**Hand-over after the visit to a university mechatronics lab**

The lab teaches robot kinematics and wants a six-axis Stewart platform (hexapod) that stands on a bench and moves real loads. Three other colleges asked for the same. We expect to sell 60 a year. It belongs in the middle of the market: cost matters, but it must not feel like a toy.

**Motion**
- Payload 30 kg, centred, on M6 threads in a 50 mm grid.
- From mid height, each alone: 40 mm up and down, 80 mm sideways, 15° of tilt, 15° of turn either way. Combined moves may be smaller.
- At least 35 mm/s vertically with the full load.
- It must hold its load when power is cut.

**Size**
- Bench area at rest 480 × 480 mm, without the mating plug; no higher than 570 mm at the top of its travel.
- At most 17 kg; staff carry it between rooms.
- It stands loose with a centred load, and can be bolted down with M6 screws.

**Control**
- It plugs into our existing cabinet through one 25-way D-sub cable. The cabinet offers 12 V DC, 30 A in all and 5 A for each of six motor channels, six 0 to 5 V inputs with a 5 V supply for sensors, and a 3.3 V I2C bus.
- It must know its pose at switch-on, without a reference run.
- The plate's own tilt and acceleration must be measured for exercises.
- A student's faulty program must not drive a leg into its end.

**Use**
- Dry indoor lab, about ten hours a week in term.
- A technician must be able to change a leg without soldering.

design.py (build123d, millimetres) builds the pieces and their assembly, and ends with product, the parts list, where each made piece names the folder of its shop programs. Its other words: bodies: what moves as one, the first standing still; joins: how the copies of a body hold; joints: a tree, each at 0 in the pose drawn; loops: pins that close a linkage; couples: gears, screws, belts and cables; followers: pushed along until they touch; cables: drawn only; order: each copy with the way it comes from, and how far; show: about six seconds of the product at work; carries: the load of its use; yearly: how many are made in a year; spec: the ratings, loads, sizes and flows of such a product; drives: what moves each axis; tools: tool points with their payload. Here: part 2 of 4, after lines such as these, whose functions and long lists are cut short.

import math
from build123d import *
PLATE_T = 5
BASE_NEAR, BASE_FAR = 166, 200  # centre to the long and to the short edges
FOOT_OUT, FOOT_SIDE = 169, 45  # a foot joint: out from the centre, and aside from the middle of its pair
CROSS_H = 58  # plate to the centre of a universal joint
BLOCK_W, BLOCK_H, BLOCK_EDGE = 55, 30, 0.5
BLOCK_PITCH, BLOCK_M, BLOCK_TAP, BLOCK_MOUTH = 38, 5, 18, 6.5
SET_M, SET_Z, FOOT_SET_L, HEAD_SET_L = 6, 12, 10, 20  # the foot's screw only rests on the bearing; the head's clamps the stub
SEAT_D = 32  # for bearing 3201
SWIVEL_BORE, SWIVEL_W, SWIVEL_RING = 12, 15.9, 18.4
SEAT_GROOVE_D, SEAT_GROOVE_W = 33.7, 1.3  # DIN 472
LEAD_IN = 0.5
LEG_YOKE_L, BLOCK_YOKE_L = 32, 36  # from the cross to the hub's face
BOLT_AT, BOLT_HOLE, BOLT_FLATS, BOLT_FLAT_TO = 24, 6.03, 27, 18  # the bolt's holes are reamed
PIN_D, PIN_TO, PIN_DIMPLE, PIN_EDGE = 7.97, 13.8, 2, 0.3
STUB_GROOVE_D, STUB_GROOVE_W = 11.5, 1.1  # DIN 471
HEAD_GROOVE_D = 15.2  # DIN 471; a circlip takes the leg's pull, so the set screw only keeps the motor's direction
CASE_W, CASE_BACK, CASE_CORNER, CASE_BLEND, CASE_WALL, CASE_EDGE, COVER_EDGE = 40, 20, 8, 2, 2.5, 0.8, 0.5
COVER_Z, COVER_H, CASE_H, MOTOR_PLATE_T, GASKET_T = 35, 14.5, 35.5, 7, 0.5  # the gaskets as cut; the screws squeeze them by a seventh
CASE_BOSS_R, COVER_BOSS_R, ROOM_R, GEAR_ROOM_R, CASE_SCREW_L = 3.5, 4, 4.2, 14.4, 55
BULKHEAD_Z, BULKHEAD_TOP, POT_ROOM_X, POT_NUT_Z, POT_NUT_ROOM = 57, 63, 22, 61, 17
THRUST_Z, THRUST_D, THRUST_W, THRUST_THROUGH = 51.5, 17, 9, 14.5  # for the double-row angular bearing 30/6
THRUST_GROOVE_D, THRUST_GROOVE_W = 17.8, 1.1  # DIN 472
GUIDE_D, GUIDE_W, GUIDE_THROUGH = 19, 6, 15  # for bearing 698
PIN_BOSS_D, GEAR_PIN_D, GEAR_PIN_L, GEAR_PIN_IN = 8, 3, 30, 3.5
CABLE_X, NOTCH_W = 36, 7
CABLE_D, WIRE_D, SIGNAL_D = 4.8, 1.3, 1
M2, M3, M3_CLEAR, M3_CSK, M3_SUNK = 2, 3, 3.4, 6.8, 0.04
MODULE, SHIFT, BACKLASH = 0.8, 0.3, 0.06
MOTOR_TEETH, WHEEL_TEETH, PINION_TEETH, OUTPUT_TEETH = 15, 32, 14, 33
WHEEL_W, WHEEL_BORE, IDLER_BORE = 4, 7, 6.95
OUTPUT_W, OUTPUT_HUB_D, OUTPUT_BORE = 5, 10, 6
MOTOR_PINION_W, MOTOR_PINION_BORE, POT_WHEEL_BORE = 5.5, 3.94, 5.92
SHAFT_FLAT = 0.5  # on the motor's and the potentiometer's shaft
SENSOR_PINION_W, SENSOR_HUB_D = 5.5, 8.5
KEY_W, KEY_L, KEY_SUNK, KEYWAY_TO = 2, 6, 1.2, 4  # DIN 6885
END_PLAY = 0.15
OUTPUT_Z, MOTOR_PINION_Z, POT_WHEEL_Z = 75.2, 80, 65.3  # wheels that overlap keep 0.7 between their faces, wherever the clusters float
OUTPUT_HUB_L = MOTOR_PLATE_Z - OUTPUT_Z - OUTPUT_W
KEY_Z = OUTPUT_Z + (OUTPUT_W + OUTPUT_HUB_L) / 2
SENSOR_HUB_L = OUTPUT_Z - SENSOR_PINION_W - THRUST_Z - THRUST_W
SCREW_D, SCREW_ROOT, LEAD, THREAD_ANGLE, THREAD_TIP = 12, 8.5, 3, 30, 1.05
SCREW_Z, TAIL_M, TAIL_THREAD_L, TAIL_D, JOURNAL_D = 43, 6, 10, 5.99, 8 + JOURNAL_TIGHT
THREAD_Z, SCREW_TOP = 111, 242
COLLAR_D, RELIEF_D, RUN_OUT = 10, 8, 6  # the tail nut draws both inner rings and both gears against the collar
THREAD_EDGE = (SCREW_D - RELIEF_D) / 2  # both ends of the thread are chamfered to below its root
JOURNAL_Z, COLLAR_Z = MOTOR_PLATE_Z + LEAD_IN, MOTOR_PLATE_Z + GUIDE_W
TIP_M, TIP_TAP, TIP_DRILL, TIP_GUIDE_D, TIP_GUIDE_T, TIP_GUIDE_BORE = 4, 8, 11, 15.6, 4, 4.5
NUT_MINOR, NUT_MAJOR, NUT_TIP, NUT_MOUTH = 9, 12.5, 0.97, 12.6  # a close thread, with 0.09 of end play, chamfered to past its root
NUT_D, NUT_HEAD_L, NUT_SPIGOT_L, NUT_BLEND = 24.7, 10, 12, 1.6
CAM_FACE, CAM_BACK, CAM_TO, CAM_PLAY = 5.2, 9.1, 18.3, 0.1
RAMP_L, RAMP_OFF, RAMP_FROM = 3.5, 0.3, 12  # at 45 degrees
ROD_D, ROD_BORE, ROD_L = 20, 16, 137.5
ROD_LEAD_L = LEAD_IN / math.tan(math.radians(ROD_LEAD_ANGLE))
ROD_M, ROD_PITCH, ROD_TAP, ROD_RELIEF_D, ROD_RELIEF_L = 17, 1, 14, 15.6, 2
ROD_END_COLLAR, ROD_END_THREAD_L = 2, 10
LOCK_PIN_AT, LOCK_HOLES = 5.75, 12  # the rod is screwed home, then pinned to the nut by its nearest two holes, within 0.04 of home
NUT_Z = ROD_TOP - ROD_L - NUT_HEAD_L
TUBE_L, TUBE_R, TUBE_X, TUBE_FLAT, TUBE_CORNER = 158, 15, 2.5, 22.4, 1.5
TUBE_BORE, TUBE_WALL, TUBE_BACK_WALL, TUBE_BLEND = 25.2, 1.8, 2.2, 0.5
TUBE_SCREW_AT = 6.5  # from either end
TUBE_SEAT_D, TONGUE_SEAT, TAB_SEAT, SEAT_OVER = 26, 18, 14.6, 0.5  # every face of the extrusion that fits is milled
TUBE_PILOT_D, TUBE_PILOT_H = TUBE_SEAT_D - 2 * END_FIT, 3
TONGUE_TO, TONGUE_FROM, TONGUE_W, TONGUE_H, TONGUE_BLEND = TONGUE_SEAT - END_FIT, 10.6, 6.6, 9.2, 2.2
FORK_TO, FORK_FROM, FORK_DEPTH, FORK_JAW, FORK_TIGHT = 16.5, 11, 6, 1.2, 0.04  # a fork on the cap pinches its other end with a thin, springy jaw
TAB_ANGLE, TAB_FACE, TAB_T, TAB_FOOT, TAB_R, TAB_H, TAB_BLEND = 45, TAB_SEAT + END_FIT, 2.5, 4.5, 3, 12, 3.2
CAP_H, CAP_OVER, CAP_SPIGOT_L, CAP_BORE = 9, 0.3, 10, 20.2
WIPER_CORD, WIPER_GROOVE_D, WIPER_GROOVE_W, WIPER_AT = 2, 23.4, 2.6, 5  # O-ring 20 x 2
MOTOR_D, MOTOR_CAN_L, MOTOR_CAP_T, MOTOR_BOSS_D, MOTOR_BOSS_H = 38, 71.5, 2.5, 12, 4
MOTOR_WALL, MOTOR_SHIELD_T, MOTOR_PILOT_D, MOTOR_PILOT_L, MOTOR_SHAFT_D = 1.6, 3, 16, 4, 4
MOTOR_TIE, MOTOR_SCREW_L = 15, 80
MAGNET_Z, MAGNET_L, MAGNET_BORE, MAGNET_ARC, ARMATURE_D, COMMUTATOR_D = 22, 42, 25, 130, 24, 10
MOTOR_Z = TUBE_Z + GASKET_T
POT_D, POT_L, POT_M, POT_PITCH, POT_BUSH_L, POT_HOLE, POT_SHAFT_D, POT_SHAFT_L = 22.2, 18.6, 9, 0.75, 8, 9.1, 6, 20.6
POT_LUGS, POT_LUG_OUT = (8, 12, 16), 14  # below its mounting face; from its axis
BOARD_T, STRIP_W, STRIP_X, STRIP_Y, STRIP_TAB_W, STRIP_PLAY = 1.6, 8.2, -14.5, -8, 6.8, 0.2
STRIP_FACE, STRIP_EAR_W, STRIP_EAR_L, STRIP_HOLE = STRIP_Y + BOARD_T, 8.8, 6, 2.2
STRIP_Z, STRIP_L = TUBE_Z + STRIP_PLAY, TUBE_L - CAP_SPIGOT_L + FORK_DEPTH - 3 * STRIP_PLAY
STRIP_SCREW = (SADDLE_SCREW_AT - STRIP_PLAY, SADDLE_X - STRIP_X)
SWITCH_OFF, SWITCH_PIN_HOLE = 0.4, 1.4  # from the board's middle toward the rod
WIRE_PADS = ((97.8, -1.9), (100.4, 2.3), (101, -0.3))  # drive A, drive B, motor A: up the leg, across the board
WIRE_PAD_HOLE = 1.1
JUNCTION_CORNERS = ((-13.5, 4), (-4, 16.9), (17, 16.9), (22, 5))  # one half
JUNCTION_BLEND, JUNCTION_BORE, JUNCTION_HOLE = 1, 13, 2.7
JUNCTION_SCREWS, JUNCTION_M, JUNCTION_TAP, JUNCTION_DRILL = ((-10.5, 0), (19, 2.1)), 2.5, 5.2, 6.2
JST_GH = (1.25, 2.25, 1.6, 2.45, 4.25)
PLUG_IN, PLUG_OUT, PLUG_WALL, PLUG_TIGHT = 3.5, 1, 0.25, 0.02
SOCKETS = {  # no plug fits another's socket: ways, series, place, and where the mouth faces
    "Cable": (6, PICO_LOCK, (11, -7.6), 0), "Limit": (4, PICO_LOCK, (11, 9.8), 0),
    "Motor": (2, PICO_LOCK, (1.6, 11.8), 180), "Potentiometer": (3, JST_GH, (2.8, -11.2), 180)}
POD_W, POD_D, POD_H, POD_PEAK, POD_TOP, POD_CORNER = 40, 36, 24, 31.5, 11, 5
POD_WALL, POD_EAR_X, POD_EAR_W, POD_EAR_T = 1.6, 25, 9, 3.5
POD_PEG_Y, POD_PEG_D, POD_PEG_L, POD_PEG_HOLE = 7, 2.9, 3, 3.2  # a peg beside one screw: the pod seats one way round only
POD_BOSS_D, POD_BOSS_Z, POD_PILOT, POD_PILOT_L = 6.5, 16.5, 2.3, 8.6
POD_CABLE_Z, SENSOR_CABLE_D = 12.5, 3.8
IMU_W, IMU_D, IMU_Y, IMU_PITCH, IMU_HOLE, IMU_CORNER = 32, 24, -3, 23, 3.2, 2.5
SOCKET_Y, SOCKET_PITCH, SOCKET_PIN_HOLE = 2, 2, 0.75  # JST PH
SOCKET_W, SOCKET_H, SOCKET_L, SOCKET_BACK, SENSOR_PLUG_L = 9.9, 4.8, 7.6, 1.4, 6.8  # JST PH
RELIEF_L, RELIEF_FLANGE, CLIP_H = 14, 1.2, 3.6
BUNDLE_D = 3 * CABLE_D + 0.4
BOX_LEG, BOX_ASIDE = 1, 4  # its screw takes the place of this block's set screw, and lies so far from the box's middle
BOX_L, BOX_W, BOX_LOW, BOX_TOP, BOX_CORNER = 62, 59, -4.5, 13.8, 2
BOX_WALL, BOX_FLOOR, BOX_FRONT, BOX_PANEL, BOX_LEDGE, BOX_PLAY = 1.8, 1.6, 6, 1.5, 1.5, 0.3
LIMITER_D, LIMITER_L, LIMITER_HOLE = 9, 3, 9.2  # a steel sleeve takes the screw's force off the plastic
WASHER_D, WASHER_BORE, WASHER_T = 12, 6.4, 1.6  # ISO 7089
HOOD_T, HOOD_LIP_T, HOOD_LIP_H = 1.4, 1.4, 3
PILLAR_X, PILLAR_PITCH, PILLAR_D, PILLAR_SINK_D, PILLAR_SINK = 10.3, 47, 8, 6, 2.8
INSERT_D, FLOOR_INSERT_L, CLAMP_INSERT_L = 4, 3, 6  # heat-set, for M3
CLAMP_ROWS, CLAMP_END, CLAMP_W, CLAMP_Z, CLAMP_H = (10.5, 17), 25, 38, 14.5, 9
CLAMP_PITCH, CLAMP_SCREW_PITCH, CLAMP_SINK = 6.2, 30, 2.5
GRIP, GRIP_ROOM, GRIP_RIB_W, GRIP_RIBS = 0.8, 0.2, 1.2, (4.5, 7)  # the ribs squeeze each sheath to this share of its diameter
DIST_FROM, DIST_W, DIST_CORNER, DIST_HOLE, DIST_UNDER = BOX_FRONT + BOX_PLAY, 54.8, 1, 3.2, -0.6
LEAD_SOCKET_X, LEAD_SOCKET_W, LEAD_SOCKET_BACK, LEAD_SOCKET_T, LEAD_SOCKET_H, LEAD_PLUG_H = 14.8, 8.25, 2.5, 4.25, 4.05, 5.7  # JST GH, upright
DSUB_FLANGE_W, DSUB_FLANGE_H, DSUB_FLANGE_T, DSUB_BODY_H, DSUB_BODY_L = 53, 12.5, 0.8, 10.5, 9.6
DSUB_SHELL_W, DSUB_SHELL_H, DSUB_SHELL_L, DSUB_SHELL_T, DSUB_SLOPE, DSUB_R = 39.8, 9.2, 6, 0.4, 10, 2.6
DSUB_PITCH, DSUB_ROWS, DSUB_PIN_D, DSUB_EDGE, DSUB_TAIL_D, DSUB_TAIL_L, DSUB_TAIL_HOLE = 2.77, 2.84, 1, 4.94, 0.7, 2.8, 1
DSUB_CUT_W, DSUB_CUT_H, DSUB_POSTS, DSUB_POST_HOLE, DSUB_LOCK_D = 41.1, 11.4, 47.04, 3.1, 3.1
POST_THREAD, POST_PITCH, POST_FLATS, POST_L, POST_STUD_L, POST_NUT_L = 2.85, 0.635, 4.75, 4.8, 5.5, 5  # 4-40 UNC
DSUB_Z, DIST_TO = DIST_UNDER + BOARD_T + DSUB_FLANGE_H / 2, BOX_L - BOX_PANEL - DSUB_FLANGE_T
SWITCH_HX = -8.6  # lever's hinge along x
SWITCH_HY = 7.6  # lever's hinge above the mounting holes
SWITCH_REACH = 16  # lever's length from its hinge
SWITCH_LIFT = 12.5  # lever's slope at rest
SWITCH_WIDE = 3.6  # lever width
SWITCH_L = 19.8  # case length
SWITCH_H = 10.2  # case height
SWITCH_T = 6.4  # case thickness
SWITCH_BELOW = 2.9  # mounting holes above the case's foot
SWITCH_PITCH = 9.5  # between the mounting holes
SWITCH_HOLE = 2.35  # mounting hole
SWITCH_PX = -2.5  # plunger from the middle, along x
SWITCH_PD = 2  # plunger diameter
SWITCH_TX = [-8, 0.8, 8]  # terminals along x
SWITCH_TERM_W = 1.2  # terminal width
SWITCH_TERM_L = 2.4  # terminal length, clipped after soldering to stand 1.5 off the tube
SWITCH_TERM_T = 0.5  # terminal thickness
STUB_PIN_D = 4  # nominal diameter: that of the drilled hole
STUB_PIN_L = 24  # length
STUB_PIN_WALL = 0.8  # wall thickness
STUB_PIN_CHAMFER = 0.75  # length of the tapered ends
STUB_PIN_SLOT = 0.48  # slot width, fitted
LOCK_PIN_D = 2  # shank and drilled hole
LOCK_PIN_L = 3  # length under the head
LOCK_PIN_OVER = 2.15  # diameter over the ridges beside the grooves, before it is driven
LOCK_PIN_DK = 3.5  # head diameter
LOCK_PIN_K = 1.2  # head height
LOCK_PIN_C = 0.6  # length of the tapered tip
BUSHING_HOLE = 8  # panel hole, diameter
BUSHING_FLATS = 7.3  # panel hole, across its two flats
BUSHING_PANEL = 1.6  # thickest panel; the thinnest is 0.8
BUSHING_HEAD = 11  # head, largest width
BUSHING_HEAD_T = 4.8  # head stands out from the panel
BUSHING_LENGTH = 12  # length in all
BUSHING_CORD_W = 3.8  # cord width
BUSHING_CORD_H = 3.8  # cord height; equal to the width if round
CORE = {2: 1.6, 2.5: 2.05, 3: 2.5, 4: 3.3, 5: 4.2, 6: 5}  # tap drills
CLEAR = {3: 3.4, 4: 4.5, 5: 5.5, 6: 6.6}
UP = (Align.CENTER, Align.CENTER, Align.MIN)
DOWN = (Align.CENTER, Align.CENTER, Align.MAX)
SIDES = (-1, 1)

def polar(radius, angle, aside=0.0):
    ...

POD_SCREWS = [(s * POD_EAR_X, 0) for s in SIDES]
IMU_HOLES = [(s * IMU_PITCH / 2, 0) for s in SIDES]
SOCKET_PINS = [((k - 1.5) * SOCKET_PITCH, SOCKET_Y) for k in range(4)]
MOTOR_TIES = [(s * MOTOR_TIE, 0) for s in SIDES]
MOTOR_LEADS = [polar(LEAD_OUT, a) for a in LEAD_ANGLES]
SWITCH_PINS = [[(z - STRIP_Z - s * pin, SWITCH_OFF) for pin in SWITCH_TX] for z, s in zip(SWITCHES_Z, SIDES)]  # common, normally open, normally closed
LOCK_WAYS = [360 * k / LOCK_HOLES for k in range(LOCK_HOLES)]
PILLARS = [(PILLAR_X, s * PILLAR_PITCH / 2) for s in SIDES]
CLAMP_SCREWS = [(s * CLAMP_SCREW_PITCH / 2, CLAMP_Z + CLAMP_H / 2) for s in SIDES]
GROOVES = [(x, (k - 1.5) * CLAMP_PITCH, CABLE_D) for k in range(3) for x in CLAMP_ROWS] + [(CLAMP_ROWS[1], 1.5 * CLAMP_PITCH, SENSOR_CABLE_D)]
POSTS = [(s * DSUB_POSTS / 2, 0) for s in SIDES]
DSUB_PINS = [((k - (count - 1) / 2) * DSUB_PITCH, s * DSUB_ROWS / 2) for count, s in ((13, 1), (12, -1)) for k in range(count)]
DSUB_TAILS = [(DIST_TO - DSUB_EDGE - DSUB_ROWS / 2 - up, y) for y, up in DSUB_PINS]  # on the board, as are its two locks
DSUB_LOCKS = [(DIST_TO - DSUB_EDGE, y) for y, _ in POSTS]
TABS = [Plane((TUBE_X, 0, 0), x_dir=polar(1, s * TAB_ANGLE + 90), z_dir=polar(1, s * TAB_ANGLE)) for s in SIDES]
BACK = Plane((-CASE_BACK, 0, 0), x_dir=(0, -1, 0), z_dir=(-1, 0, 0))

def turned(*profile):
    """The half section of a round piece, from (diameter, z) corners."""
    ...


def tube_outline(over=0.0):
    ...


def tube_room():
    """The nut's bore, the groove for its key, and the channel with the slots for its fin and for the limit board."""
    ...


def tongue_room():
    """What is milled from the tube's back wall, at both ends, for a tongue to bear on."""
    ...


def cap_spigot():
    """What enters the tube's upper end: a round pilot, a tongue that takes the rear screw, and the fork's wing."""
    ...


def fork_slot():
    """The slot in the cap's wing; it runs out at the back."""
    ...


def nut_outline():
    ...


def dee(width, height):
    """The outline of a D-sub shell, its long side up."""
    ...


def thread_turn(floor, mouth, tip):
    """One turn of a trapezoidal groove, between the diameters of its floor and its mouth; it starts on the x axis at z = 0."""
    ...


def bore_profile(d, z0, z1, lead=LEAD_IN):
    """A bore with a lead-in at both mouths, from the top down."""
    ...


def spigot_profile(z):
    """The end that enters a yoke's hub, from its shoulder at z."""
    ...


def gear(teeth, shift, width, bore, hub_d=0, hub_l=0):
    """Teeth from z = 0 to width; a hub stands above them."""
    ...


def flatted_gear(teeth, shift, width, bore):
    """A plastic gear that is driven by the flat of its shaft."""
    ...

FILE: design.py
def make_output_gear():
    with BuildPart() as wheel:
        add(gear(OUTPUT_TEETH, -SHIFT, OUTPUT_W, OUTPUT_BORE, OUTPUT_HUB_D, OUTPUT_HUB_L))
        Box(KEYWAY_TO, KEY_W, OUTPUT_W + OUTPUT_HUB_L, align=(Align.MIN, Align.CENTER, Align.MIN), mode=Mode.SUBTRACT)
    return wheel.part


def make_sensor_pinion():
    return gear(MOTOR_TEETH, SHIFT, SENSOR_PINION_W, OUTPUT_BORE, SENSOR_HUB_D, SENSOR_HUB_L)


def make_idler_wheel():
    return gear(WHEEL_TEETH, -SHIFT, WHEEL_W, IDLER_BORE)


def make_potentiometer_wheel():
    return flatted_gear(OUTPUT_TEETH, -SHIFT, WHEEL_W, POT_WHEEL_BORE)


# ---------------------------------------------------------------- screw, nut, rod and tube
def make_lead_screw():
    """z = 0 is where the trapezoidal thread begins."""
    tail, journal, collar, top = (z - THREAD_Z for z in (SCREW_Z, JOURNAL_Z, COLLAR_Z, SCREW_TOP))
    with BuildPart() as screw:
        revolve(turned((0, tail), (TAIL_M - 2 * LEAD_IN, tail), (TAIL_M, tail + LEAD_IN), (TAIL_M, tail + TAIL_THREAD_L), (TAIL_D, tail + TAIL_THREAD_L),
                       (TAIL_D, journal), (JOURNAL_D - 2 * PIN_EDGE, journal), (JOURNAL_D, journal + PIN_EDGE), (JOURNAL_D, collar), (COLLAR_D, collar),
                       (COLLAR_D, -RUN_OUT), (RELIEF_D, -RUN_OUT), (RELIEF_D, 0), (SCREW_D, THREAD_EDGE), (SCREW_D, top - THREAD_EDGE), (RELIEF_D, top),
                       (TIP_M, top), (TIP_M, top - TIP_TAP), (CORE[TIP_M], top - TIP_TAP), (CORE[TIP_M], top - TIP_DRILL), (0, top - TIP_DRILL - 1)))
        turn = thread_turn(SCREW_ROOT, SCREW_D + 0.4, THREAD_TIP)
        with Locations(*[(0, 0, k * LEAD) for k in range(-1, math.ceil(top / LEAD) + 1)]):
            add(turn, mode=Mode.SUBTRACT)
        with BuildSketch(Plane((OUTPUT_BORE / 2 - KEY_SUNK, 0, KEY_Z - THREAD_Z), x_dir=(0, 0, 1), z_dir=(1, 0, 0))):
            SlotOverall(KEY_L, KEY_W)
        extrude(amount=KEY_W, mode=Mode.SUBTRACT)
    return screw.part


def make_drive_nut():
    top, ramp = NUT_HEAD_L + NUT_SPIGOT_L, RAMP_L + RAMP_OFF
    with BuildPart() as nut:
        extrude(nut_outline(), NUT_HEAD_L)
        for z, way in ((0, 1), (NUT_HEAD_L, -1)):  # ramps on the fin
            with BuildSketch(Plane((-RAMP_FROM, CAM_FACE - RAMP_OFF, z), x_dir=(0, way, 0), z_dir=(way, 0, 0))) as vee:
                Polygon((-ramp, 0), (ramp, 0), (0, way * ramp), align=None)
            extrude(vee.sketch, CAM_TO, dir=(-1, 0, 0), mode=Mode.SUBTRACT)
            with Locations(Plane((-RAMP_FROM, CAM_FACE - RAMP_OFF, z), x_dir=(1, 0, 0), z_dir=(0, 0, way))):
                Cone(ramp, 0, ramp, align=UP, mode=Mode.SUBTRACT)
        revolve(turned((0, NUT_HEAD_L), (ROD_RELIEF_D, NUT_HEAD_L), (ROD_RELIEF_D, NUT_HEAD_L + ROD_RELIEF_L), (ROD_M, NUT_HEAD_L + ROD_RELIEF_L),
                       (ROD_M, top - LEAD_IN), (ROD_M - 2 * LEAD_IN, top), (0, top)))
        revolve(turned((0, 0), (0, top), *bore_profile(NUT_MINOR, 0, top, (NUT_MOUTH - NUT_MINOR) / 2)), mode=Mode.SUBTRACT)
        turn = thread_turn(NUT_MAJOR, NUT_MINOR - 0.4, NUT_TIP)
        with Locations(*[(0, 0, (THREAD_Z + LEAD / 2 - NUT_Z) % LEAD + k * LEAD) for k in range(-2, math.ceil(top / LEAD) + 1)]):
            add(turn, mode=Mode.SUBTRACT)
        with Locations(Location((0, 0, NUT_HEAD_L + LOCK_PIN_AT), (90, 0, 0))):
            Hole(LOCK_PIN_D / 2)
    return nut.part


def make_tip_guide():
    with BuildPart() as guide:
        revolve(turned((TIP_GUIDE_BORE, 0), (TIP_GUIDE_D, 0), (TIP_GUIDE_D, TIP_GUIDE_T - LEAD_IN), (TIP_GUIDE_D - 2 * LEAD_IN, TIP_GUIDE_T), (TIP_GUIDE_BORE, TIP_GUIDE_T)))
    return guide.part


def make_rod():
    with BuildPart() as rod:
        revolve(turned((ROD_M, 0), (ROD_D, 0), (ROD_D, ROD_L - ROD_LEAD_L), (ROD_D - 2 * LEAD_IN, ROD_L), (ROD_M, ROD_L), (ROD_M, ROD_L - ROD_TAP),
                       (ROD_BORE, ROD_L - ROD_TAP), (ROD_BORE, ROD_TAP), (ROD_M, ROD_TAP)))
        with Locations(*[Rot(0, 0, way) * Location((ROD_D / 2, 0, LOCK_PIN_AT), (0, 90, 0)) for way in LOCK_WAYS]):
            Hole(LOCK_PIN_D / 2, ROD_D / 4)
    return rod.part


def make_rod_end():
    with BuildPart() as end:
        revolve(turned((0, -ROD_END_THREAD_L), (ROD_M - 2 * LEAD_IN, -ROD_END_THREAD_L), (ROD_M, LEAD_IN - ROD_END_THREAD_L), (ROD_M, -ROD_RELIEF_L),
                       (ROD_RELIEF_D, -ROD_RELIEF_L), (ROD_RELIEF_D, 0), (ROD_D, 0), (ROD_D, ROD_END_COLLAR), *spigot_profile(ROD_END_COLLAR)))
        with Locations(Location((0, 0, ROD_END_COLLAR + LEG_YOKE_L - BOLT_AT), (90, 0, 0))):
            Hole(BOLT_HOLE / 2)
    return end.part


def make_outer_tube():
    with BuildPart() as tube:
        with BuildSketch():
            add(tube_outline())
            add(tube_room(), mode=Mode.SUBTRACT)
        extrude(amount=TUBE_L)
        for z, way, pilot, tongue in ((0, 1, TUBE_PILOT_H, TONGUE_H), (TUBE_L, -1, CAP_SPIGOT_L, CAP_SPIGOT_L)):  # seats for the plate and the cap
            with BuildSketch(Plane.XY.offset(z)):
                Circle(TUBE_SEAT_D / 2)
            extrude(amount=way * (pilot + SEAT_OVER), mode=Mode.SUBTRACT)
            extrude(Pos(0, 0, z) * tongue_room(), way * (tongue + SEAT_OVER), mode=Mode.SUBTRACT)
        with Locations(*[tab.offset(TAB_SEAT).location for tab in TABS]):
            Box(TUBE_R, TAB_H + SEAT_OVER, TAB_T, align=(Align.CENTER, Align.MIN, Align.MIN), mode=Mode.SUBTRACT)
            with Locations((0, TUBE_SCREW_AT)):
                Hole(M3 / 2, TUBE_R / 2)
        with Locations(*[BACK.location * Pos(0, z) for z in (TUBE_SCREW_AT, TUBE_L - TUBE_SCREW_AT)]):
            CounterSinkHole(M3_CLEAR / 2, M3_CSK / 2, 2 * TUBE_BACK_WALL, 90)
    return tube.part


def make_tube_cap():
    low, high = (WIPER_AT + s * WIPER_GROOVE_W / 2 for s in SIDES)
    mouths = bore_profile(CAP_BORE, -CAP_SPIGOT_L, CAP_H)
    with BuildPart() as cap:
        extrude(tube_outline(CAP_OVER), CAP_H)
        chamfer(cap.edges().group_by(Axis.Z)[-1], LEAD_IN)
        extrude(cap_spigot(), -CAP_SPIGOT_L)
        chamfer(cap.edges().group_by(Axis.Z)[0], LEAD_IN)
        extrude(Pos(0, 0, -CAP_SPIGOT_L) * fork_slot(), FORK_DEPTH, mode=Mode.SUBTRACT)
        extrude(Pos(0, 0, PIN_EDGE - CAP_SPIGOT_L) * fork_slot(), -PIN_EDGE, taper=-45, mode=Mode.SUBTRACT)
        revolve(turned((0, -CAP_SPIGOT_L), (0, CAP_H), *mouths[:2], (CAP_BORE, high), (WIPER_GROOVE_D, high), (WIPER_GROOVE_D, low), (CAP_BORE, low), *mouths[2:]), mode=Mode.SUBTRACT)
        with Locations(BACK.location * Pos(0, -TUBE_SCREW_AT)):
            Cylinder(M3 / 2, CASE_BACK, align=DOWN, mode=Mode.SUBTRACT)
    return cap.part


# ---------------------------------------------------------------- boards, sensor pod and connector box
def strip_outline():
    """The limit board: x runs up the leg. Its lower end is widened for the screw, and its upper end narrowed for the cap's fork."""
    high, edge = STRIP_L - FORK_DEPTH - 1, STRIP_W / 2
    ear, tab = STRIP_EAR_W - edge, STRIP_TAB_W - edge
    with BuildSketch() as outline:
        Polygon((0, -edge), (STRIP_L, -edge), (STRIP_L, tab), (high, tab), (high, edge), (STRIP_EAR_L + 2, edge), (STRIP_EAR_L, ear), (0, ear), align=None)
        fillet([v for v in outline.vertices() if 0 < v.X < STRIP_L and v.Y < edge - 1], 1)
    return outline.sketch


def make_limit_board():
    with BuildPart() as board:
        extrude(strip_outline(), BOARD_T)
        with Locations(*[pin for pins in SWITCH_PINS for pin in pins]):
            Hole(SWITCH_PIN_HOLE / 2)
        with Locations(*[(z - STRIP_Z, y) for z, y in WIRE_PADS]):
            Hole(WIRE_PAD_HOLE / 2)
        with Locations(STRIP_SCREW):
            Hole(STRIP_HOLE / 2)
    return board.part


def make_junction_board():
    """Its bare side, z = 0, lies on the gear case; the tail nut stands in its bore."""
    with BuildPart() as board:
        with BuildSketch() as outline:
            Polygon(*[(x, -y) for x, y in JUNCTION_CORNERS], *JUNCTION_CORNERS[::-1], align=None)
            fillet(outline.vertices(), JUNCTION_BLEND)
        extrude(amount=BOARD_T)
        Hole(JUNCTION_BORE / 2)
        with Locations(*JUNCTION_SCREWS):
            Hole(JUNCTION_HOLE / 2)
    return board.part


def make_distribution_board():
    """Its front edge is notched, so that it drops in past the clamp's jaw."""
    with BuildPart() as board:
        with BuildSketch() as outline:
            with Locations((DIST_FROM, 0)):
                Rectangle(DIST_TO - DIST_FROM, DIST_W, align=(Align.MIN, Align.CENTER))
            Rectangle(CLAMP_ROWS[0] + BOX_PLAY, CLAMP_W + 2 * BOX_PLAY, align=(Align.MIN, Align.CENTER), mode=Mode.SUBTRACT)
            fillet(outline.vertices(), DIST_CORNER)
        extrude(amount=BOARD_T)
        with Locations(*PILLARS, *DSUB_LOCKS):
            Hole(DIST_HOLE / 2)
        with Locations(*DSUB_TAILS):
            Hole(DSUB_TAIL_HOLE / 2)
    return board.part


def make_sensor_board():
    with BuildPart() as board:
        with BuildSketch():
            RectangleRounded(IMU_W, IMU_D, IMU_CORNER)
        extrude(amount=BOARD_T)
        with Locations(*IMU_HOLES):
            Hole(IMU_HOLE / 2)
        with Locations(*SOCKET_PINS):
            Hole(SOCKET_PIN_HOLE / 2)
    return board.part


def pod_body(inset):
    with BuildPart() as body:
        with BuildSketch():
            RectangleRounded(POD_W - 2 * inset, POD_D - 2 * inset, POD_CORNER - inset)
        extrude(amount=POD_H - inset / 2)
        with BuildSketch(Plane.XY.offset(POD_PEAK - inset)):
            RectangleRounded(POD_TOP - inset, POD_TOP - inset, POD_CORNER - inset)
        loft([body.faces().sort_by(Axis.Z)[-1], *body.pending_faces])
    return body.part


def make_sensor_pod():
    """z = 0 lies against the top plate, and z points down from it."""
    with BuildPart() as pod:
        add(pod_body(0))
        add(pod_body(POD_WALL), mode=Mode.SUBTRACT)
        with Locations(*[(x, y + IMU_Y, POD_BOSS_Z) for x, y in IMU_HOLES]):
            Cylinder(POD_BOSS_D / 2, POD_PEAK, align=UP)
            Cylinder(POD_PILOT / 2, POD_PILOT_L, align=UP, mode=Mode.SUBTRACT)
        add(pod_body(0), mode=Mode.INTERSECT)
        with BuildSketch():
            SlotCenterToCenter(2 * POD_EAR_X, POD_EAR_W)
            with Locations((POD_EAR_X / 2, POD_PEG_Y)):
                SlotCenterToCenter(POD_EAR_X, POD_EAR_W)
            Rectangle(POD_W - 2 * POD_WALL, POD_D, mode=Mode.SUBTRACT)
        extrude(amount=POD_EAR_T)
        with Locations((POD_EAR_X, POD_PEG_Y)):
            Cylinder(POD_PEG_D / 2, POD_PEG_L, align=DOWN)
        chamfer(pod.edges().group_by(Axis.Z)[0], LEAD_IN)
        with Locations(*POD_SCREWS):
            Hole(M3_CLEAR / 2)
        with BuildSketch(Plane((0, POD_D / 2, POD_CABLE_Z), x_dir=(1, 0, 0), z_dir=(0, 1, 0))):
            Circle(BUSHING_HOLE / 2)
            Rectangle(BUSHING_HOLE + 1, BUSHING_FLATS, mode=Mode.INTERSECT)
        extrude(amount=-POD_WALL, mode=Mode.SUBTRACT)
    return pod.part


def cable_groove(d):
    """The room for one cable in the shut clamp: a bore with bell mouths, narrowed by two ribs on each side."""
    with BuildPart() as groove:
        revolve(turned((0, 0), (0, CLAMP_H), *bore_profile(d + GRIP_ROOM, 0, CLAMP_H, PIN_EDGE)))
        with Locations(*[(s * (GRIP + 1) * d / 2, 0, z) for s in SIDES for z in GRIP_RIBS]):
            Box(d, 2 * d, GRIP_RIB_W, mode=Mode.SUBTRACT)
    return groove.part


def clamp_jaw(start, end, hole):
    """What lies of the cable clamp between two values of x."""
    with BuildPart() as jaw:
        with Locations((start, 0, CLAMP_Z)):
            Box(end - start, CLAMP_W, CLAMP_H, align=(Align.MIN, Align.CENTER, Align.MIN))
        fillet(jaw.edges().filter_by(Axis.X).group_by(Axis.Z)[-1], BOX_CORNER)
        for x, y, d in GROOVES:
            add(Pos(x, y, CLAMP_Z) * cable_groove(d), mode=Mode.SUBTRACT)
        with Locations(Plane.YZ.offset(end)):
            with Locations(*CLAMP_SCREWS):
                Hole(hole / 2)
    return jaw.part


def make_clamp_bar():
    return clamp_jaw(*CLAMP_ROWS, M3_CLEAR)


def make_clamp_cap():
    with BuildPart() as cap:
        add(clamp_jaw(CLAMP_ROWS[1], CLAMP_END, M3_CLEAR))
        with Locations(Plane.YZ.offset(CLAMP_END)):
            with Locations(*CLAMP_SCREWS):
                Hole(PILLAR_SINK_D / 2, CLAMP_SINK)
    return cap.part


def box_outline():
    with BuildSketch() as outline:
        RectangleRounded(BOX_L, BOX_W, BOX_CORNER, align=(Align.MIN, Align.CENTER))
    return outline.sketch


def make_connector_box():
    """It is screwed to the foot block and sits on the rim of the base plate, which keeps it from turning; its front wall carries the cable clamp."""
    room, inside = BOX_L - BOX_FRONT - BOX_PANEL, BOX_W - 2 * BOX_WALL
    with BuildPart() as box:
        extrude(Pos(0, 0, BOX_LOW) * box_outline(), BOX_TOP - BOX_LOW)
        for width, z in ((inside, DIST_UNDER), (inside - 2 * BOX_LEDGE, BOX_LOW + BOX_FLOOR)):
            with Locations((BOX_FRONT, 0, z)):
                Box(room, width, BOX_TOP - z, align=(Align.MIN, Align.CENTER, Align.MIN), mode=Mode.SUBTRACT)
        Box(BASE_FAR - FOOT_OUT - BLOCK_W / 2 + BOX_PLAY, BOX_W, -BOX_LOW, align=(Align.MIN, Align.CENTER, Align.MAX), mode=Mode.SUBTRACT)
        with Locations(*[(x, y, BOX_LOW) for x, y in PILLARS]):
            Cylinder(PILLAR_D / 2, DIST_UNDER - BOX_LOW, align=UP)
            Cylinder(INSERT_D / 2, DIST_UNDER - BOX_LOW, align=UP, mode=Mode.SUBTRACT)
        with Locations((0, 0, BOX_TOP)):
            Box(BOX_FRONT, CLAMP_W, CLAMP_Z - BOX_TOP, align=(Align.MIN, Align.CENTER, Align.MIN))
        add(clamp_jaw(0, CLAMP_ROWS[0], INSERT_D))
        with Locations(Location((CLAMP_ROWS[0], -BOX_ASIDE, SET_Z), (0, 90, 0))):
            CounterBoreHole(LIMITER_HOLE / 2, WASHER_D / 2 + BOX_PLAY, CLAMP_ROWS[0] - LIMITER_L, CLAMP_ROWS[0])
        with BuildSketch(Plane.YZ.offset(BOX_L)):  # the D-sub drops into its opening from above
            with Locations((0, DSUB_Z)):
                add(dee(DSUB_CUT_W, DSUB_CUT_H))
                Rectangle(DSUB_CUT_W, BOX_TOP, align=(Align.CENTER, Align.MIN))
                with Locations(*POSTS):
                    Circle(DSUB_POST_HOLE / 2)
        extrude(amount=-BOX_PANEL, mode=Mode.SUBTRACT)
    return box.part


def make_connector_hood():
    """z = 0 lies on the box's rim; its two pillars hold the distribution board down."""
    lip_from, lip_to = PILLAR_X, DIST_TO - DSUB_BODY_L - 1
    with BuildPart() as hood:
        extrude(box_outline(), HOOD_T)
        chamfer(hood.edges().group_by(Axis.Z)[-1], LEAD_IN)
        Box(CLAMP_END + BOX_PLAY, CLAMP_W + 2 * BOX_PLAY, HOOD_T, align=(Align.MIN, Align.CENTER, Align.MIN), mode=Mode.SUBTRACT)
        with Locations(*[(lip_from, s * (BOX_W / 2 - BOX_WALL - BOX_PLAY - HOOD_LIP_T / 2)) for s in SIDES]):
            Box(lip_to - lip_from, HOOD_LIP_T, HOOD_LIP_H, align=(Align.MIN, Align.CENTER, Align.MAX))
        with Locations(*PILLARS):
            Cylinder(PILLAR_D / 2, BOX_TOP - DIST_UNDER - BOARD_T, align=DOWN)
        with Locations(*[(x, y, HOOD_T) for x, y in PILLARS]):
            CounterBoreHole(M3_CLEAR / 2, PILLAR_SINK_D / 2, PILLAR_SINK)
    return hood.part

# ---------------------------------------------------------------- bought units
def make_motor_shield():
    """z = 0 is the motor's front face; a gasket lies between its rim and the can."""
    inside, shaft, rim = MOTOR_D - 2 * MOTOR_WALL, MOTOR_SHAFT_D + 0.06, MOTOR_SHIELD_T - GASKET_T
    with BuildPart() as shield:
        revolve(turned((shaft, -MOTOR_PILOT_L), (MOTOR_PILOT_D - 1, -MOTOR_PILOT_L), (MOTOR_PILOT_D - 0.05, LEAD_IN - MOTOR_PILOT_L), (MOTOR_PILOT_D - 0.05, 0), (MOTOR_D, 0),
                       (MOTOR_D, rim), (inside, rim), (inside, MOTOR_SHIELD_T), (shaft, MOTOR_SHIELD_T)))
        with Locations(*MOTOR_TIES):
            Cylinder(M3_CLEAR / 2, MOTOR_SHIELD_T, align=UP, mode=Mode.SUBTRACT)
        with Locations(*MOTOR_LEADS):
            Cylinder(1.05, MOTOR_SHIELD_T, align=UP, mode=Mode.SUBTRACT)
    return shield.part


def make_motor_can():
    return ring(MOTOR_D, MOTOR_D - 2 * MOTOR_WALL, MOTOR_CAN_L - MOTOR_SHIELD_T)


def make_motor_magnets():
    with BuildPart() as magnets:
        with BuildSketch(Plane.XY.offset(MAGNET_Z)):
            for way in (90, 270):
                Polygon((0, 0), *[polar(MOTOR_D, way + s * MAGNET_ARC / 2) for s in (-1, 0, 1)], align=None)
            Circle(MOTOR_D / 2 - MOTOR_WALL, mode=Mode.INTERSECT)
            Circle(MAGNET_BORE / 2, mode=Mode.SUBTRACT)
        extrude(amount=MAGNET_L)
    return magnets.part


def make_motor_brushes():
    """The brush carrier, two carbon brushes in their guides, and the two outlets of the flying leads."""
    with BuildPart() as carrier:
        with BuildSketch(Plane.XY.offset(MOTOR_SHIELD_T)):
            Circle(MOTOR_D / 2 - MOTOR_WALL)
            Circle(COMMUTATOR_D / 2 + 1, mode=Mode.SUBTRACT)
            with Locations(*[(s * (MOTOR_TIE + 1), 0) for s in SIDES]):
                Rectangle(6, 4, mode=Mode.SUBTRACT)
        extrude(amount=2)
        with Locations(*[(0, s * (COMMUTATOR_D / 2 + 5.05), MOTOR_SHIELD_T + 2) for s in SIDES]):
            Box(5, 10, 6, align=UP)
        with Locations(*[(x, y, MOTOR_SHIELD_T) for x, y in MOTOR_LEADS]):
            Cylinder(1, MOTOR_SHIELD_T, align=DOWN)
    return carrier.part


def make_motor_rotor():
    tip, end, low, high = MOTOR_PINION_Z - MOTOR_Z, MOTOR_CAN_L + MOTOR_CAP_T + 1, MAGNET_Z + 1, MAGNET_Z + MAGNET_L - 1
    with BuildPart() as rotor:
        revolve(turned((0, tip), (MOTOR_SHAFT_D - 1, tip), (MOTOR_SHAFT_D, tip + LEAD_IN), (MOTOR_SHAFT_D, MOTOR_SHIELD_T + END_PLAY), (COMMUTATOR_D, MOTOR_SHIELD_T + END_PLAY),
                       (COMMUTATOR_D, low - 8), (ARMATURE_D - 4, low - 4), (ARMATURE_D - 4, low), (ARMATURE_D, low), (ARMATURE_D, high), (ARMATURE_D - 4, high),
                       (ARMATURE_D - 4, high + 3), (COMMUTATOR_D - 2, high + 6), (COMMUTATOR_D - 2, MOTOR_CAN_L - 1 - END_PLAY), (MOTOR_SHAFT_D, MOTOR_CAN_L - 1 - END_PLAY),
                       (MOTOR_SHAFT_D, end), (0, end)))
        with BuildSketch(Plane.XY.offset(low)):  # the winding slots
            with PolarLocations(ARMATURE_D / 2, 7):
                Rectangle(3, 2)
        extrude(amount=high - low, mode=Mode.SUBTRACT)
        with Locations((MOTOR_SHAFT_D / 2 - SHAFT_FLAT, 0, tip)):
            Box(MOTOR_SHAFT_D, MOTOR_SHAFT_D, MOTOR_PINION_W, align=(Align.MIN, Align.CENTER, Align.MIN), mode=Mode.SUBTRACT)
    return rotor.part


def make_motor_end_cap():
    inside, shaft, top = MOTOR_D - 2 * MOTOR_WALL - 0.05, MOTOR_SHAFT_D + 0.06, MOTOR_CAP_T + MOTOR_BOSS_H
    with BuildPart() as cap:
        revolve(turned((shaft, -1 - GASKET_T), (inside, -1 - GASKET_T), (inside, 0), (MOTOR_D, 0), (MOTOR_D, MOTOR_CAP_T - LEAD_IN), (MOTOR_D - 2 * LEAD_IN, MOTOR_CAP_T),
                       (MOTOR_BOSS_D + 1, MOTOR_CAP_T), (MOTOR_BOSS_D, top - 1), (MOTOR_BOSS_D - 2, top), (0, top), (0, top - 2), (shaft, top - 2)))
        with Locations(*MOTOR_TIES):
            Hole(M3_CLEAR / 2)
    return cap.part


def ring(outside, bore, height):
    with BuildPart() as body:
        Cylinder(outside / 2, height, align=UP)
        Hole(bore / 2)
    return body.part


def make_motor_gasket():
    return ring(MOTOR_D, MOTOR_D - 2 * MOTOR_WALL, GASKET_T)


def make_potentiometer_body():
    """z = 0 is its mounting face; the three lugs point along -x."""
    with BuildPart() as body:
        Cylinder(POT_D / 2, POT_L, align=DOWN)
        chamfer(body.edges().group_by(Axis.Z)[0], 1)
        Cylinder(POT_M / 2, POT_BUSH_L, align=UP)
        Cylinder(POT_SHAFT_D / 2 + 0.03, POT_BUSH_L, align=UP, mode=Mode.SUBTRACT)
        with Locations(*[(0, 0, -z) for z in POT_LUGS]):
            Box(POT_LUG_OUT, 0.6, 2, align=(Align.MAX, Align.CENTER, Align.CENTER))
    return body.part


def make_potentiometer_shaft():
    with BuildPart() as shaft:
        Cylinder(POT_SHAFT_D / 2, POT_SHAFT_L, align=UP)
        chamfer(shaft.edges().group_by(Axis.Z)[-1], PIN_EDGE)
        with Locations((POT_SHAFT_D / 2 - SHAFT_FLAT, 0, POT_WHEEL_Z - BULKHEAD_Z)):
            Box(POT_SHAFT_D, POT_SHAFT_D, POT_SHAFT_L, align=(Align.MIN, Align.CENTER, Align.MIN), mode=Mode.SUBTRACT)
    return shaft.part


def make_switch_case():
    top = SWITCH_H - SWITCH_BELOW
    with BuildPart() as case:
        with Locations((0, top - SWITCH_H / 2, SWITCH_T / 2)):
            Box(SWITCH_L, SWITCH_H, SWITCH_T)
        chamfer(case.edges().filter_by(Axis.Z), 0.4)
        with Locations((-SWITCH_PITCH / 2, 0, SWITCH_T / 2), (SWITCH_PITCH / 2, 0, SWITCH_T / 2)):
            Cylinder(SWITCH_HOLE / 2, SWITCH_T, mode=Mode.SUBTRACT)
        with Locations((SWITCH_PX, top - 1.4, SWITCH_T / 2)):
            Box(SWITCH_PD + 0.9, 2.8, SWITCH_PD + 0.1, mode=Mode.SUBTRACT)  # the plunger's guide
        with Locations((SWITCH_HX, SWITCH_HY, SWITCH_T / 2)):
            Cylinder(0.65, SWITCH_WIDE + 0.2, mode=Mode.SUBTRACT)  # groove for the lever's hinge
        with BuildSketch(Plane.XY.offset(SWITCH_T - 1.2)):
            with Locations((0, top - SWITCH_H / 2)):
                Rectangle(SWITCH_L, SWITCH_H)
                Rectangle(SWITCH_L - 0.4, SWITCH_H - 0.4, mode=Mode.SUBTRACT)
        extrude(amount=0.15, mode=Mode.SUBTRACT)  # joint of case and cover
    return case.part


def make_switch_lever():
    under = (SWITCH_PX - SWITCH_HX) * math.tan(math.radians(SWITCH_LIFT)) + SWITCH_HY  # the lever's height over the plunger
    foot = SWITCH_H - SWITCH_BELOW - 1
    with BuildPart() as lever:
        with Locations(Location((SWITCH_HX, SWITCH_HY, SWITCH_T / 2), (0, 0, SWITCH_LIFT))):
            Cylinder(0.6, SWITCH_WIDE)  # rolled end, the hinge
            with Locations((SWITCH_REACH / 2, 0, 0)):
                Box(SWITCH_REACH, 0.3, SWITCH_WIDE)
        with Locations(Location((SWITCH_PX, (under - 0.1 + foot) / 2, SWITCH_T / 2), (90, 0, 0))):
            Cylinder(SWITCH_PD / 2, under - 0.1 - foot)  # the plunger, which follows the lever
    return lever.part


def make_switch_terminals():
    with BuildPart() as tabs:
        with Locations(*[(x, -SWITCH_BELOW - SWITCH_TERM_L / 2, SWITCH_T / 2) for x in SWITCH_TX]):
            Box(SWITCH_TERM_T, SWITCH_TERM_L, SWITCH_TERM_W)
    return tabs.part


def make_strain_relief():
    """Moulded on the leg's cable; z = 0 is the outside of the cover's wall."""
    with BuildPart() as relief:
        Box(NOTCH_W, NOTCH_W, CASE_WALL + 0.4, align=DOWN)
        with Locations((0, 0, -CASE_WALL - 0.4)):
            Box(NOTCH_W + 3, NOTCH_W, RELIEF_FLANGE, align=DOWN)
        Box(NOTCH_W + 3, NOTCH_W + 3, 2, align=UP)
        Cone(NOTCH_W / 2 + 1.2, CABLE_D / 2 + 0.8, RELIEF_L, align=UP)
        with Locations(*[(0, 0, z) for z in (5, 8, 11)]):
            add(ring(2 * NOTCH_W, CABLE_D + 1.6, 1), mode=Mode.SUBTRACT)
        Hole(CABLE_D / 2)
    return relief.part


def make_pod_bushing():
    tail, corner = BUSHING_LENGTH - BUSHING_HEAD_T, min(BUSHING_CORD_W, BUSHING_CORD_H) / 2 - 0.01
    with BuildPart() as bushing:
        Cylinder(BUSHING_HOLE / 2 - 0.1, BUSHING_PANEL + 0.1, align=(Align.CENTER, Align.CENTER, Align.MAX))
        with Locations((0, 0, -tail)):
            Cone(BUSHING_HOLE / 2 - 0.9, BUSHING_HOLE / 2 + 0.5, tail - BUSHING_PANEL - 0.1, align=(Align.CENTER, Align.CENTER, Align.MIN))  # snaps behind the panel
        Box(2 * BUSHING_HOLE, BUSHING_FLATS - 0.2, 2 * BUSHING_LENGTH, mode=Mode.INTERSECT)
        with BuildSketch():
            Circle(BUSHING_HEAD / 2)
            Rectangle(BUSHING_HEAD, BUSHING_FLATS + 2.4, mode=Mode.INTERSECT)
        extrude(amount=BUSHING_HEAD_T)
        fillet(bushing.faces().sort_by(Axis.Z)[-1].edges(), 0.8)
        with BuildSketch(Plane.XY.offset(-tail)):
            RectangleRounded(BUSHING_CORD_W, BUSHING_CORD_H, corner)
        extrude(amount=BUSHING_LENGTH, mode=Mode.SUBTRACT)
        for y, z in ((0.5, -tail), (-0.5, -0.35 * tail), (0.5, 0.4 * BUSHING_HEAD_T)):
            with BuildSketch(Plane.XY.offset(z)):
                with Locations((0, y)):
                    RectangleRounded(BUSHING_CORD_W, BUSHING_CORD_H, corner)
            extrude(amount=0.4 * tail, mode=Mode.SUBTRACT)  # what stays between are the ridges that bend and grip the cord
        with Locations((0, 0, -tail)):
            Box(2 * BUSHING_HOLE, 0.3, tail, align=(Align.CENTER, Align.CENTER, Align.MIN), mode=Mode.SUBTRACT)  # split between the halves
        with Locations((0, 0, 0)):
            Box(BUSHING_HEAD, 0.3, BUSHING_HEAD_T, align=(Align.MAX, Align.CENTER, Align.MIN), mode=Mode.SUBTRACT)  # the other side of the head is the hinge
    return bushing.part


def make_sensor_socket():
    """z = 0 lies on the board, the pins are at y = 0, and the mouth faces +y."""
    with BuildPart() as socket:
        with Locations((0, -SOCKET_BACK)):
            Box(SOCKET_W, SOCKET_L, SOCKET_H, align=(Align.CENTER, Align.MIN, Align.MIN))
        with Locations((0, 1, SOCKET_H / 2)):
            Box(SOCKET_W - 1, SOCKET_L, SOCKET_H - 1.2, align=(Align.CENTER, Align.MIN, Align.CENTER), mode=Mode.SUBTRACT)
            Box(3, SOCKET_L, SOCKET_H, align=(Align.CENTER, Align.MIN, Align.MIN), mode=Mode.SUBTRACT)  # the key
        with Locations(*[(x, 0) for x, _ in SOCKET_PINS]):
            Box(0.5, 0.5, BOARD_T + 1.4, align=DOWN)
    return socket.part


def make_sensor_plug():
    with BuildPart() as plug:
        with Locations((0, 1, SOCKET_H / 2)):
            Box(SOCKET_W - 1 + PLUG_TIGHT, SENSOR_PLUG_L, SOCKET_H - 1.2 + PLUG_TIGHT, align=(Align.CENTER, Align.MIN, Align.CENTER))
            Box(2.8, SENSOR_PLUG_L, SOCKET_H / 2, align=(Align.CENTER, Align.MIN, Align.MIN))
    return plug.part


def plug_section(name, over=0.0):
    """The nose of a plug that lies on its board, seen from its wires; the cut corner is its key."""
    ways, (pitch, side, _, _, height), *_ = SOCKETS[name]
    with BuildSketch() as section:
        with Locations((0, height / 2)):
            Rectangle((ways - 1) * pitch + side + over, height - 2 * PLUG_WALL + over)
        chamfer(section.vertices().group_by(Axis.Y)[-1].sort_by(Axis.X)[0], LEAD_IN)
    return section.sketch


def board_socket(name):
    """z = 0 lies on the board, and the mouth faces +x."""
    ways, (pitch, side, back, mouth, height), *_ = SOCKETS[name]
    with BuildPart() as socket:
        with Locations((-back, 0)):
            Box(back + mouth, (ways - 1) * pitch + 2 * side, height, align=(Align.MIN, Align.CENTER, Align.MIN))
        extrude(Plane.YZ.offset(mouth) * plug_section(name), -PLUG_IN, mode=Mode.SUBTRACT)
    return socket.part


def wire_plug(name):
    """It lies as in its socket."""
    mouth = SOCKETS[name][1][3]
    with BuildPart() as plug:
        extrude(Plane.YZ.offset(mouth + PLUG_OUT) * plug_section(name, PLUG_TIGHT), -PLUG_OUT - PLUG_IN)
    return plug.part


def make_cable_socket():
    return board_socket("Cable")


def make_cable_plug():
    return wire_plug("Cable")


def make_limit_socket():
    return board_socket("Limit")


def make_limit_plug():
    return wire_plug("Limit")


def make_motor_socket():
    return board_socket("Motor")


def make_motor_plug():
    return wire_plug("Motor")


def make_potentiometer_socket():
    return board_socket("Potentiometer")


def make_potentiometer_plug():
    return wire_plug("Potentiometer")


def lead_section(over=0.0):
    """The nose of the sensor lead's plug, seen from its wires; the cut corner is its key."""
    with BuildSketch() as section:
        with Locations((LEAD_SOCKET_T / 2 - LEAD_SOCKET_BACK, 0)):
            Rectangle(LEAD_SOCKET_T - 2 * PLUG_WALL + over, LEAD_SOCKET_W - JST_GH[1] + over)
        chamfer(section.vertices().group_by(Axis.Y)[-1].sort_by(Axis.X)[0], LEAD_IN)
    return section.sketch


def make_lead_socket():
    """z = 0 lies on the board, and the mouth faces up."""
    with BuildPart() as socket:
        with Locations((-LEAD_SOCKET_BACK, 0)):
            Box(LEAD_SOCKET_T, LEAD_SOCKET_W, LEAD_SOCKET_H, align=(Align.MIN, Align.CENTER, Align.MIN))
        extrude(Pos(0, 0, LEAD_SOCKET_H) * lead_section(), -PLUG_IN, mode=Mode.SUBTRACT)
    return socket.part


def make_lead_plug():
    """It lies as in its socket."""
    with BuildPart() as plug:
        extrude(Pos(0, 0, LEAD_SOCKET_H - PLUG_IN) * lead_section(PLUG_TIGHT), LEAD_PLUG_H)
    return plug.part


def make_base_connector():
    """z = 0 is the face of its flange that lies behind the panel; the pins point to +z, and their tails and the two board locks to -y."""
    board = Plane((0, -DSUB_FLANGE_H / 2, -DSUB_FLANGE_T), x_dir=(0, 0, 1), z_dir=(0, 1, 0))
    with BuildPart() as plug:
        with BuildSketch():
            RectangleRounded(DSUB_FLANGE_W, DSUB_FLANGE_H, 1)
        extrude(amount=-DSUB_FLANGE_T)
        with Locations(board):
            Box(DSUB_BODY_L, DSUB_FLANGE_W, DSUB_BODY_H, align=(Align.MAX, Align.CENTER, Align.MIN))
            for d, places in ((DSUB_TAIL_D, DSUB_TAILS), (DSUB_LOCK_D, DSUB_LOCKS)):
                with Locations(*[(x - DIST_TO, y) for x, y in places]):
                    Cylinder(d / 2, DSUB_TAIL_L, align=DOWN)
        extrude(dee(DSUB_SHELL_W, DSUB_SHELL_H), DSUB_SHELL_L)
        extrude(dee(DSUB_SHELL_W - 2 * DSUB_SHELL_T, DSUB_SHELL_H - 2 * DSUB_SHELL_T), DSUB_SHELL_L, mode=Mode.SUBTRACT)
        with Locations(*DSUB_PINS):
            Cylinder(DSUB_PIN_D / 2, DSUB_SHELL_L - LEAD_IN, align=UP)
        with Locations(*POSTS):
            Cylinder(POST_THREAD / 2, POST_NUT_L, align=DOWN, mode=Mode.SUBTRACT)
    return plug.part


def make_jack_post():
    with BuildPart() as post:
        add(hexagon_nut(POST_THREAD, POST_FLATS, POST_L))
        Cylinder(POST_FLATS / 2 - LEAD_IN, LEAD_IN, align=UP)
        Cylinder(POST_THREAD / 2, POST_STUD_L, align=DOWN)
    return post.part


def make_cable_tie():
    with BuildPart() as tie:
        Cylinder(BUNDLE_D / 2 + 1.2, 3.6)
        with Locations((BUNDLE_D / 2 + 2, 0)):
            Box(4.6, 6.4, 6.2)
        Hole(BUNDLE_D / 2)
    return tie.part


def make_cable_clip():
    """It sticks on z = 0; the lead runs along y."""
    with BuildPart() as clip:
        Box(10, 12, 1.2, align=UP)
        with BuildSketch(Plane.XZ):
            with Locations((0, CLIP_H)):
                Circle(SENSOR_CABLE_D / 2 + 1.1)
                Circle(SENSOR_CABLE_D / 2 + 0.1, mode=Mode.SUBTRACT)
                Rectangle(2, 4, align=(Align.CENTER, Align.MIN), mode=Mode.SUBTRACT)
        extrude(amount=3, both=True)
    return clip.part


# ---------------------------------------------------------------- standard parts
def screw(d, length, head, socket=0):
    """A screw whose head has these (diameter, z) corners, with a hexagon socket or a cross recess."""
    top = head[-1][1]
    with BuildPart() as body:
        revolve(turned((0, -length), (0.8 * d, -length), (d, 0.1 * d - length), *head, (0, top)))
        with BuildSketch(Plane.XY.offset(top)):
            if socket:
                RegularPolygon(socket / 2, 6, major_radius=False)
            else:
                Rectangle(d, d / 4)
                Rectangle(d / 4, d)
        extrude(amount=-0.45 * d, mode=Mode.SUBTRACT)
    return body.part


def countersunk_screw(d, length, socket):
    return screw(d, length, ((d, -0.62 * d), (2.24 * d, 0)), socket)


def pan_screw(d, length):
    return screw(d, length, ((d, 0), (5.6, 0), (5.6, 1.1), (4.8, 1.9), (3.2, 2.4)))


def make_block_screw():
    return countersunk_screw(BLOCK_M, 20, 3)


def make_foot_set_screw():
    return screw(SET_M, FOOT_SET_L, ((SET_M, 0),), 3)


def make_head_set_screw():
    return screw(SET_M, HEAD_SET_L, ((SET_M, 0),), 3)


def make_cross_bolt():
    return screw(6, 35, ((6, 0), (10, 0), (10, 5.4), (9, 6)), 5)


def make_case_screw():
    return screw(M3, CASE_SCREW_L, ((M3, 0), (5.5, 0), (5.5, 2.7), (5, 3)), 2.5)


def make_motor_screw():
    return pan_screw(M3, MOTOR_SCREW_L)


def make_tab_screw():
    return pan_screw(M3, 8)


def make_pod_screw():
    return pan_screw(M3, 8)


def make_tube_screw():
    return countersunk_screw(M3, 8, 2)


def make_tip_screw():
    return screw(TIP_M, 10, ((TIP_M, 0), (7.6, 0), (7.6, 0.3), (6.4, 1.4), (3.1, 2.2)), 2.5)


def make_board_screw():
    return screw(2.9, 9.5, ((2.9, 0), (5.5, 0), (5.5, 1.4), (3.6, 2.4)))


def make_hood_screw():
    return pan_screw(M3, 16)


def make_clamp_screw():
    return pan_screw(M3, 20)


def insert(length):
    with BuildPart() as bush:
        Cylinder(INSERT_D / 2, length, align=DOWN)
        Hole(M3 / 2)
    return bush.part


def make_floor_insert():
    return insert(FLOOR_INSERT_L)


def make_clamp_insert():
    return insert(CLAMP_INSERT_L)


def make_box_screw():
    return screw(SET_M, 14, ((SET_M, 0), (10.5, 0), (10.5, 0.5), (8.8, 2.1), (5, 3.3)), 4)


def make_box_washer():
    return ring(WASHER_D, WASHER_BORE, WASHER_T)


def make_box_sleeve():
    return ring(LIMITER_D, CLEAR[SET_M], LIMITER_L)


def make_junction_screw():
    return screw(JUNCTION_M, 6, ((JUNCTION_M, 0), (5, 0), (5, 0.9), (4.3, 1.6), (2.9, 2.1)))


def make_limit_screw():
    return screw(M2, 6, ((M2, 0), (4, 0), (4, 0.7), (3.4, 1.3), (2.4, 1.6)))


def hexagon_nut(d, flats, height):
    with BuildPart() as nut:
        with BuildSketch():
            RegularPolygon(flats / 2, 6, major_radius=False)
        extrude(amount=height)
        revolve(turned((d, 0), (flats, 0), (1.2 * flats, 0.08 * flats), (1.2 * flats, height - 0.08 * flats), (flats, height), (d, height)), mode=Mode.INTERSECT)
    return nut.part


def make_lock_nut():
    with BuildPart() as nut:
        add(hexagon_nut(6, 10, 5.2))
        revolve(turned((6, 5.2), (9.4, 5.2), (9.4, 6.3), (8, 7), (6, 7)))
    return nut.part


def make_panel_nut():
    return hexagon_nut(POT_M, 11, 2)


def make_swivel_inner_ring():
    return ring(SWIVEL_RING, SWIVEL_BORE, SWIVEL_W)


def make_swivel_outer_ring():
    return ring(SEAT_D, SWIVEL_RING + 0.6, SWIVEL_W)


def make_thrust_inner_ring():
    return ring(9.4, 6, THRUST_W)


def make_thrust_outer_ring():
    """With its two seals, which lie below its faces."""
    with BuildPart() as outer:
        revolve(turned((10, 0.4), (14, 0.4), (14, 0), (THRUST_D, 0), (THRUST_D, THRUST_W), (14, THRUST_W), (14, THRUST_W - 0.4), (10, THRUST_W - 0.4)))
    return outer.part


def make_guide_inner_ring():
    return ring(11.5, 8, GUIDE_W)


def make_guide_outer_ring():
    return ring(GUIDE_D, 12.1, GUIDE_W)


def bore_circlip(groove, thick, wide, lug, gap, hole):
    with BuildPart() as clip:
        with BuildSketch():
            Circle(groove / 2)
            with Locations((0, -0.2 * wide)):
                Circle(groove / 2 - 0.8 * wide, mode=Mode.SUBTRACT)
            with Locations(*[polar(groove / 2 - lug / 2 - 0.2, 270 + s * math.degrees((gap + lug) / (groove - lug))) for s in SIDES]):
                Circle(lug / 2)
                Circle(hole / 2, mode=Mode.SUBTRACT)
            Rectangle(gap, groove, align=(Align.CENTER, Align.MAX), mode=Mode.SUBTRACT)
        extrude(amount=thick)
    return clip.part


def make_swivel_circlip():
    return bore_circlip(SEAT_GROOVE_D, 1.2, 3.2, 5.4, 6.6, 2.5)


def make_thrust_circlip():
    return bore_circlip(THRUST_GROOVE_D, 1, 2.1, 3.7, 4.4, 1.7)


def shaft_circlip(groove, wide, lug, gap):
    with BuildPart() as clip:
        with BuildSketch():
            with Locations((0, 0.2 * wide)):
                Circle(groove / 2 + 0.8 * wide)
            with Locations(*[polar(groove / 2 + lug / 2 - 0.1, 270 + s * math.degrees((gap + lug + 0.3) / (groove + lug))) for s in SIDES]):
                Circle(lug / 2)
                Circle(0.85, mode=Mode.SUBTRACT)
            Circle(groove / 2, mode=Mode.SUBTRACT)
            Rectangle(gap, groove, align=(Align.CENTER, Align.MAX), mode=Mode.SUBTRACT)
        extrude(amount=1)
    return clip.part


def make_stub_circlip():
    return shaft_circlip(STUB_GROOVE_D, 1.8, 3.4, 3.3)


def make_head_circlip():
    return shaft_circlip(HEAD_GROOVE_D, 2.2, 3.7, 3.6)


def make_stub_pin():
    with BuildPart() as pin:
        with Locations((0, 0, -STUB_PIN_L / 2)):
            Cylinder(STUB_PIN_D / 2, STUB_PIN_L)
            chamfer(pin.edges().filter_by(GeomType.CIRCLE), STUB_PIN_CHAMFER, 0.5 * STUB_PIN_WALL)
            Cylinder(STUB_PIN_D / 2 - STUB_PIN_WALL, STUB_PIN_L, mode=Mode.SUBTRACT)
        with Locations((0, -STUB_PIN_D / 2, -STUB_PIN_L / 2)):
            Box(STUB_PIN_SLOT, STUB_PIN_D, STUB_PIN_L, mode=Mode.SUBTRACT)
    return pin.part


def make_lock_pin():
    with BuildPart() as pin:
        with BuildSketch():
            Circle(LOCK_PIN_D / 2)
            for side in (-17, 17):  # a ridge stands up on both sides of each groove
                with PolarLocations(LOCK_PIN_OVER / 2 - 0.07 * LOCK_PIN_D, 3, start_angle=side - 90):
                    Circle(0.07 * LOCK_PIN_D)
            with PolarLocations(LOCK_PIN_D / 2, 3, start_angle=-90):
                Rectangle(0.2 * LOCK_PIN_D, 0.2 * LOCK_PIN_D, rotation=45, mode=Mode.SUBTRACT)
        extrude(amount=-(LOCK_PIN_L - LOCK_PIN_C))
        with Locations((0, 0, -LOCK_PIN_L + LOCK_PIN_C / 2)):
            Cone(0.38 * LOCK_PIN_D, 0.49 * LOCK_PIN_D, LOCK_PIN_C)
        with BuildSketch(Plane.XZ):
            with BuildLine():
                TangentArc((0, LOCK_PIN_K), (LOCK_PIN_DK / 2, 0), tangent=(1, 0))
                Polyline((LOCK_PIN_DK / 2, 0), (0, 0), (0, LOCK_PIN_K))
            make_face()
        revolve(axis=Axis.Z)
    return pin.part


def make_gear_pin():
    with BuildPart() as pin:
        Cylinder(GEAR_PIN_D / 2, GEAR_PIN_L, align=UP)
        chamfer(pin.edges().filter_by(GeomType.CIRCLE), PIN_EDGE)
    return pin.part


def make_key():
    with BuildPart() as key:
        with BuildSketch():
            SlotOverall(KEY_L, KEY_W)
        extrude(amount=KEY_W)
    return key.part


def make_wiper():
    with BuildPart() as cord:
        Torus((ROD_D + WIPER_CORD) / 2, WIPER_CORD / 2)
    return cord.part


# ---------------------------------------------------------------- places
FOOT_Z = PLATE_T + CROSS_H
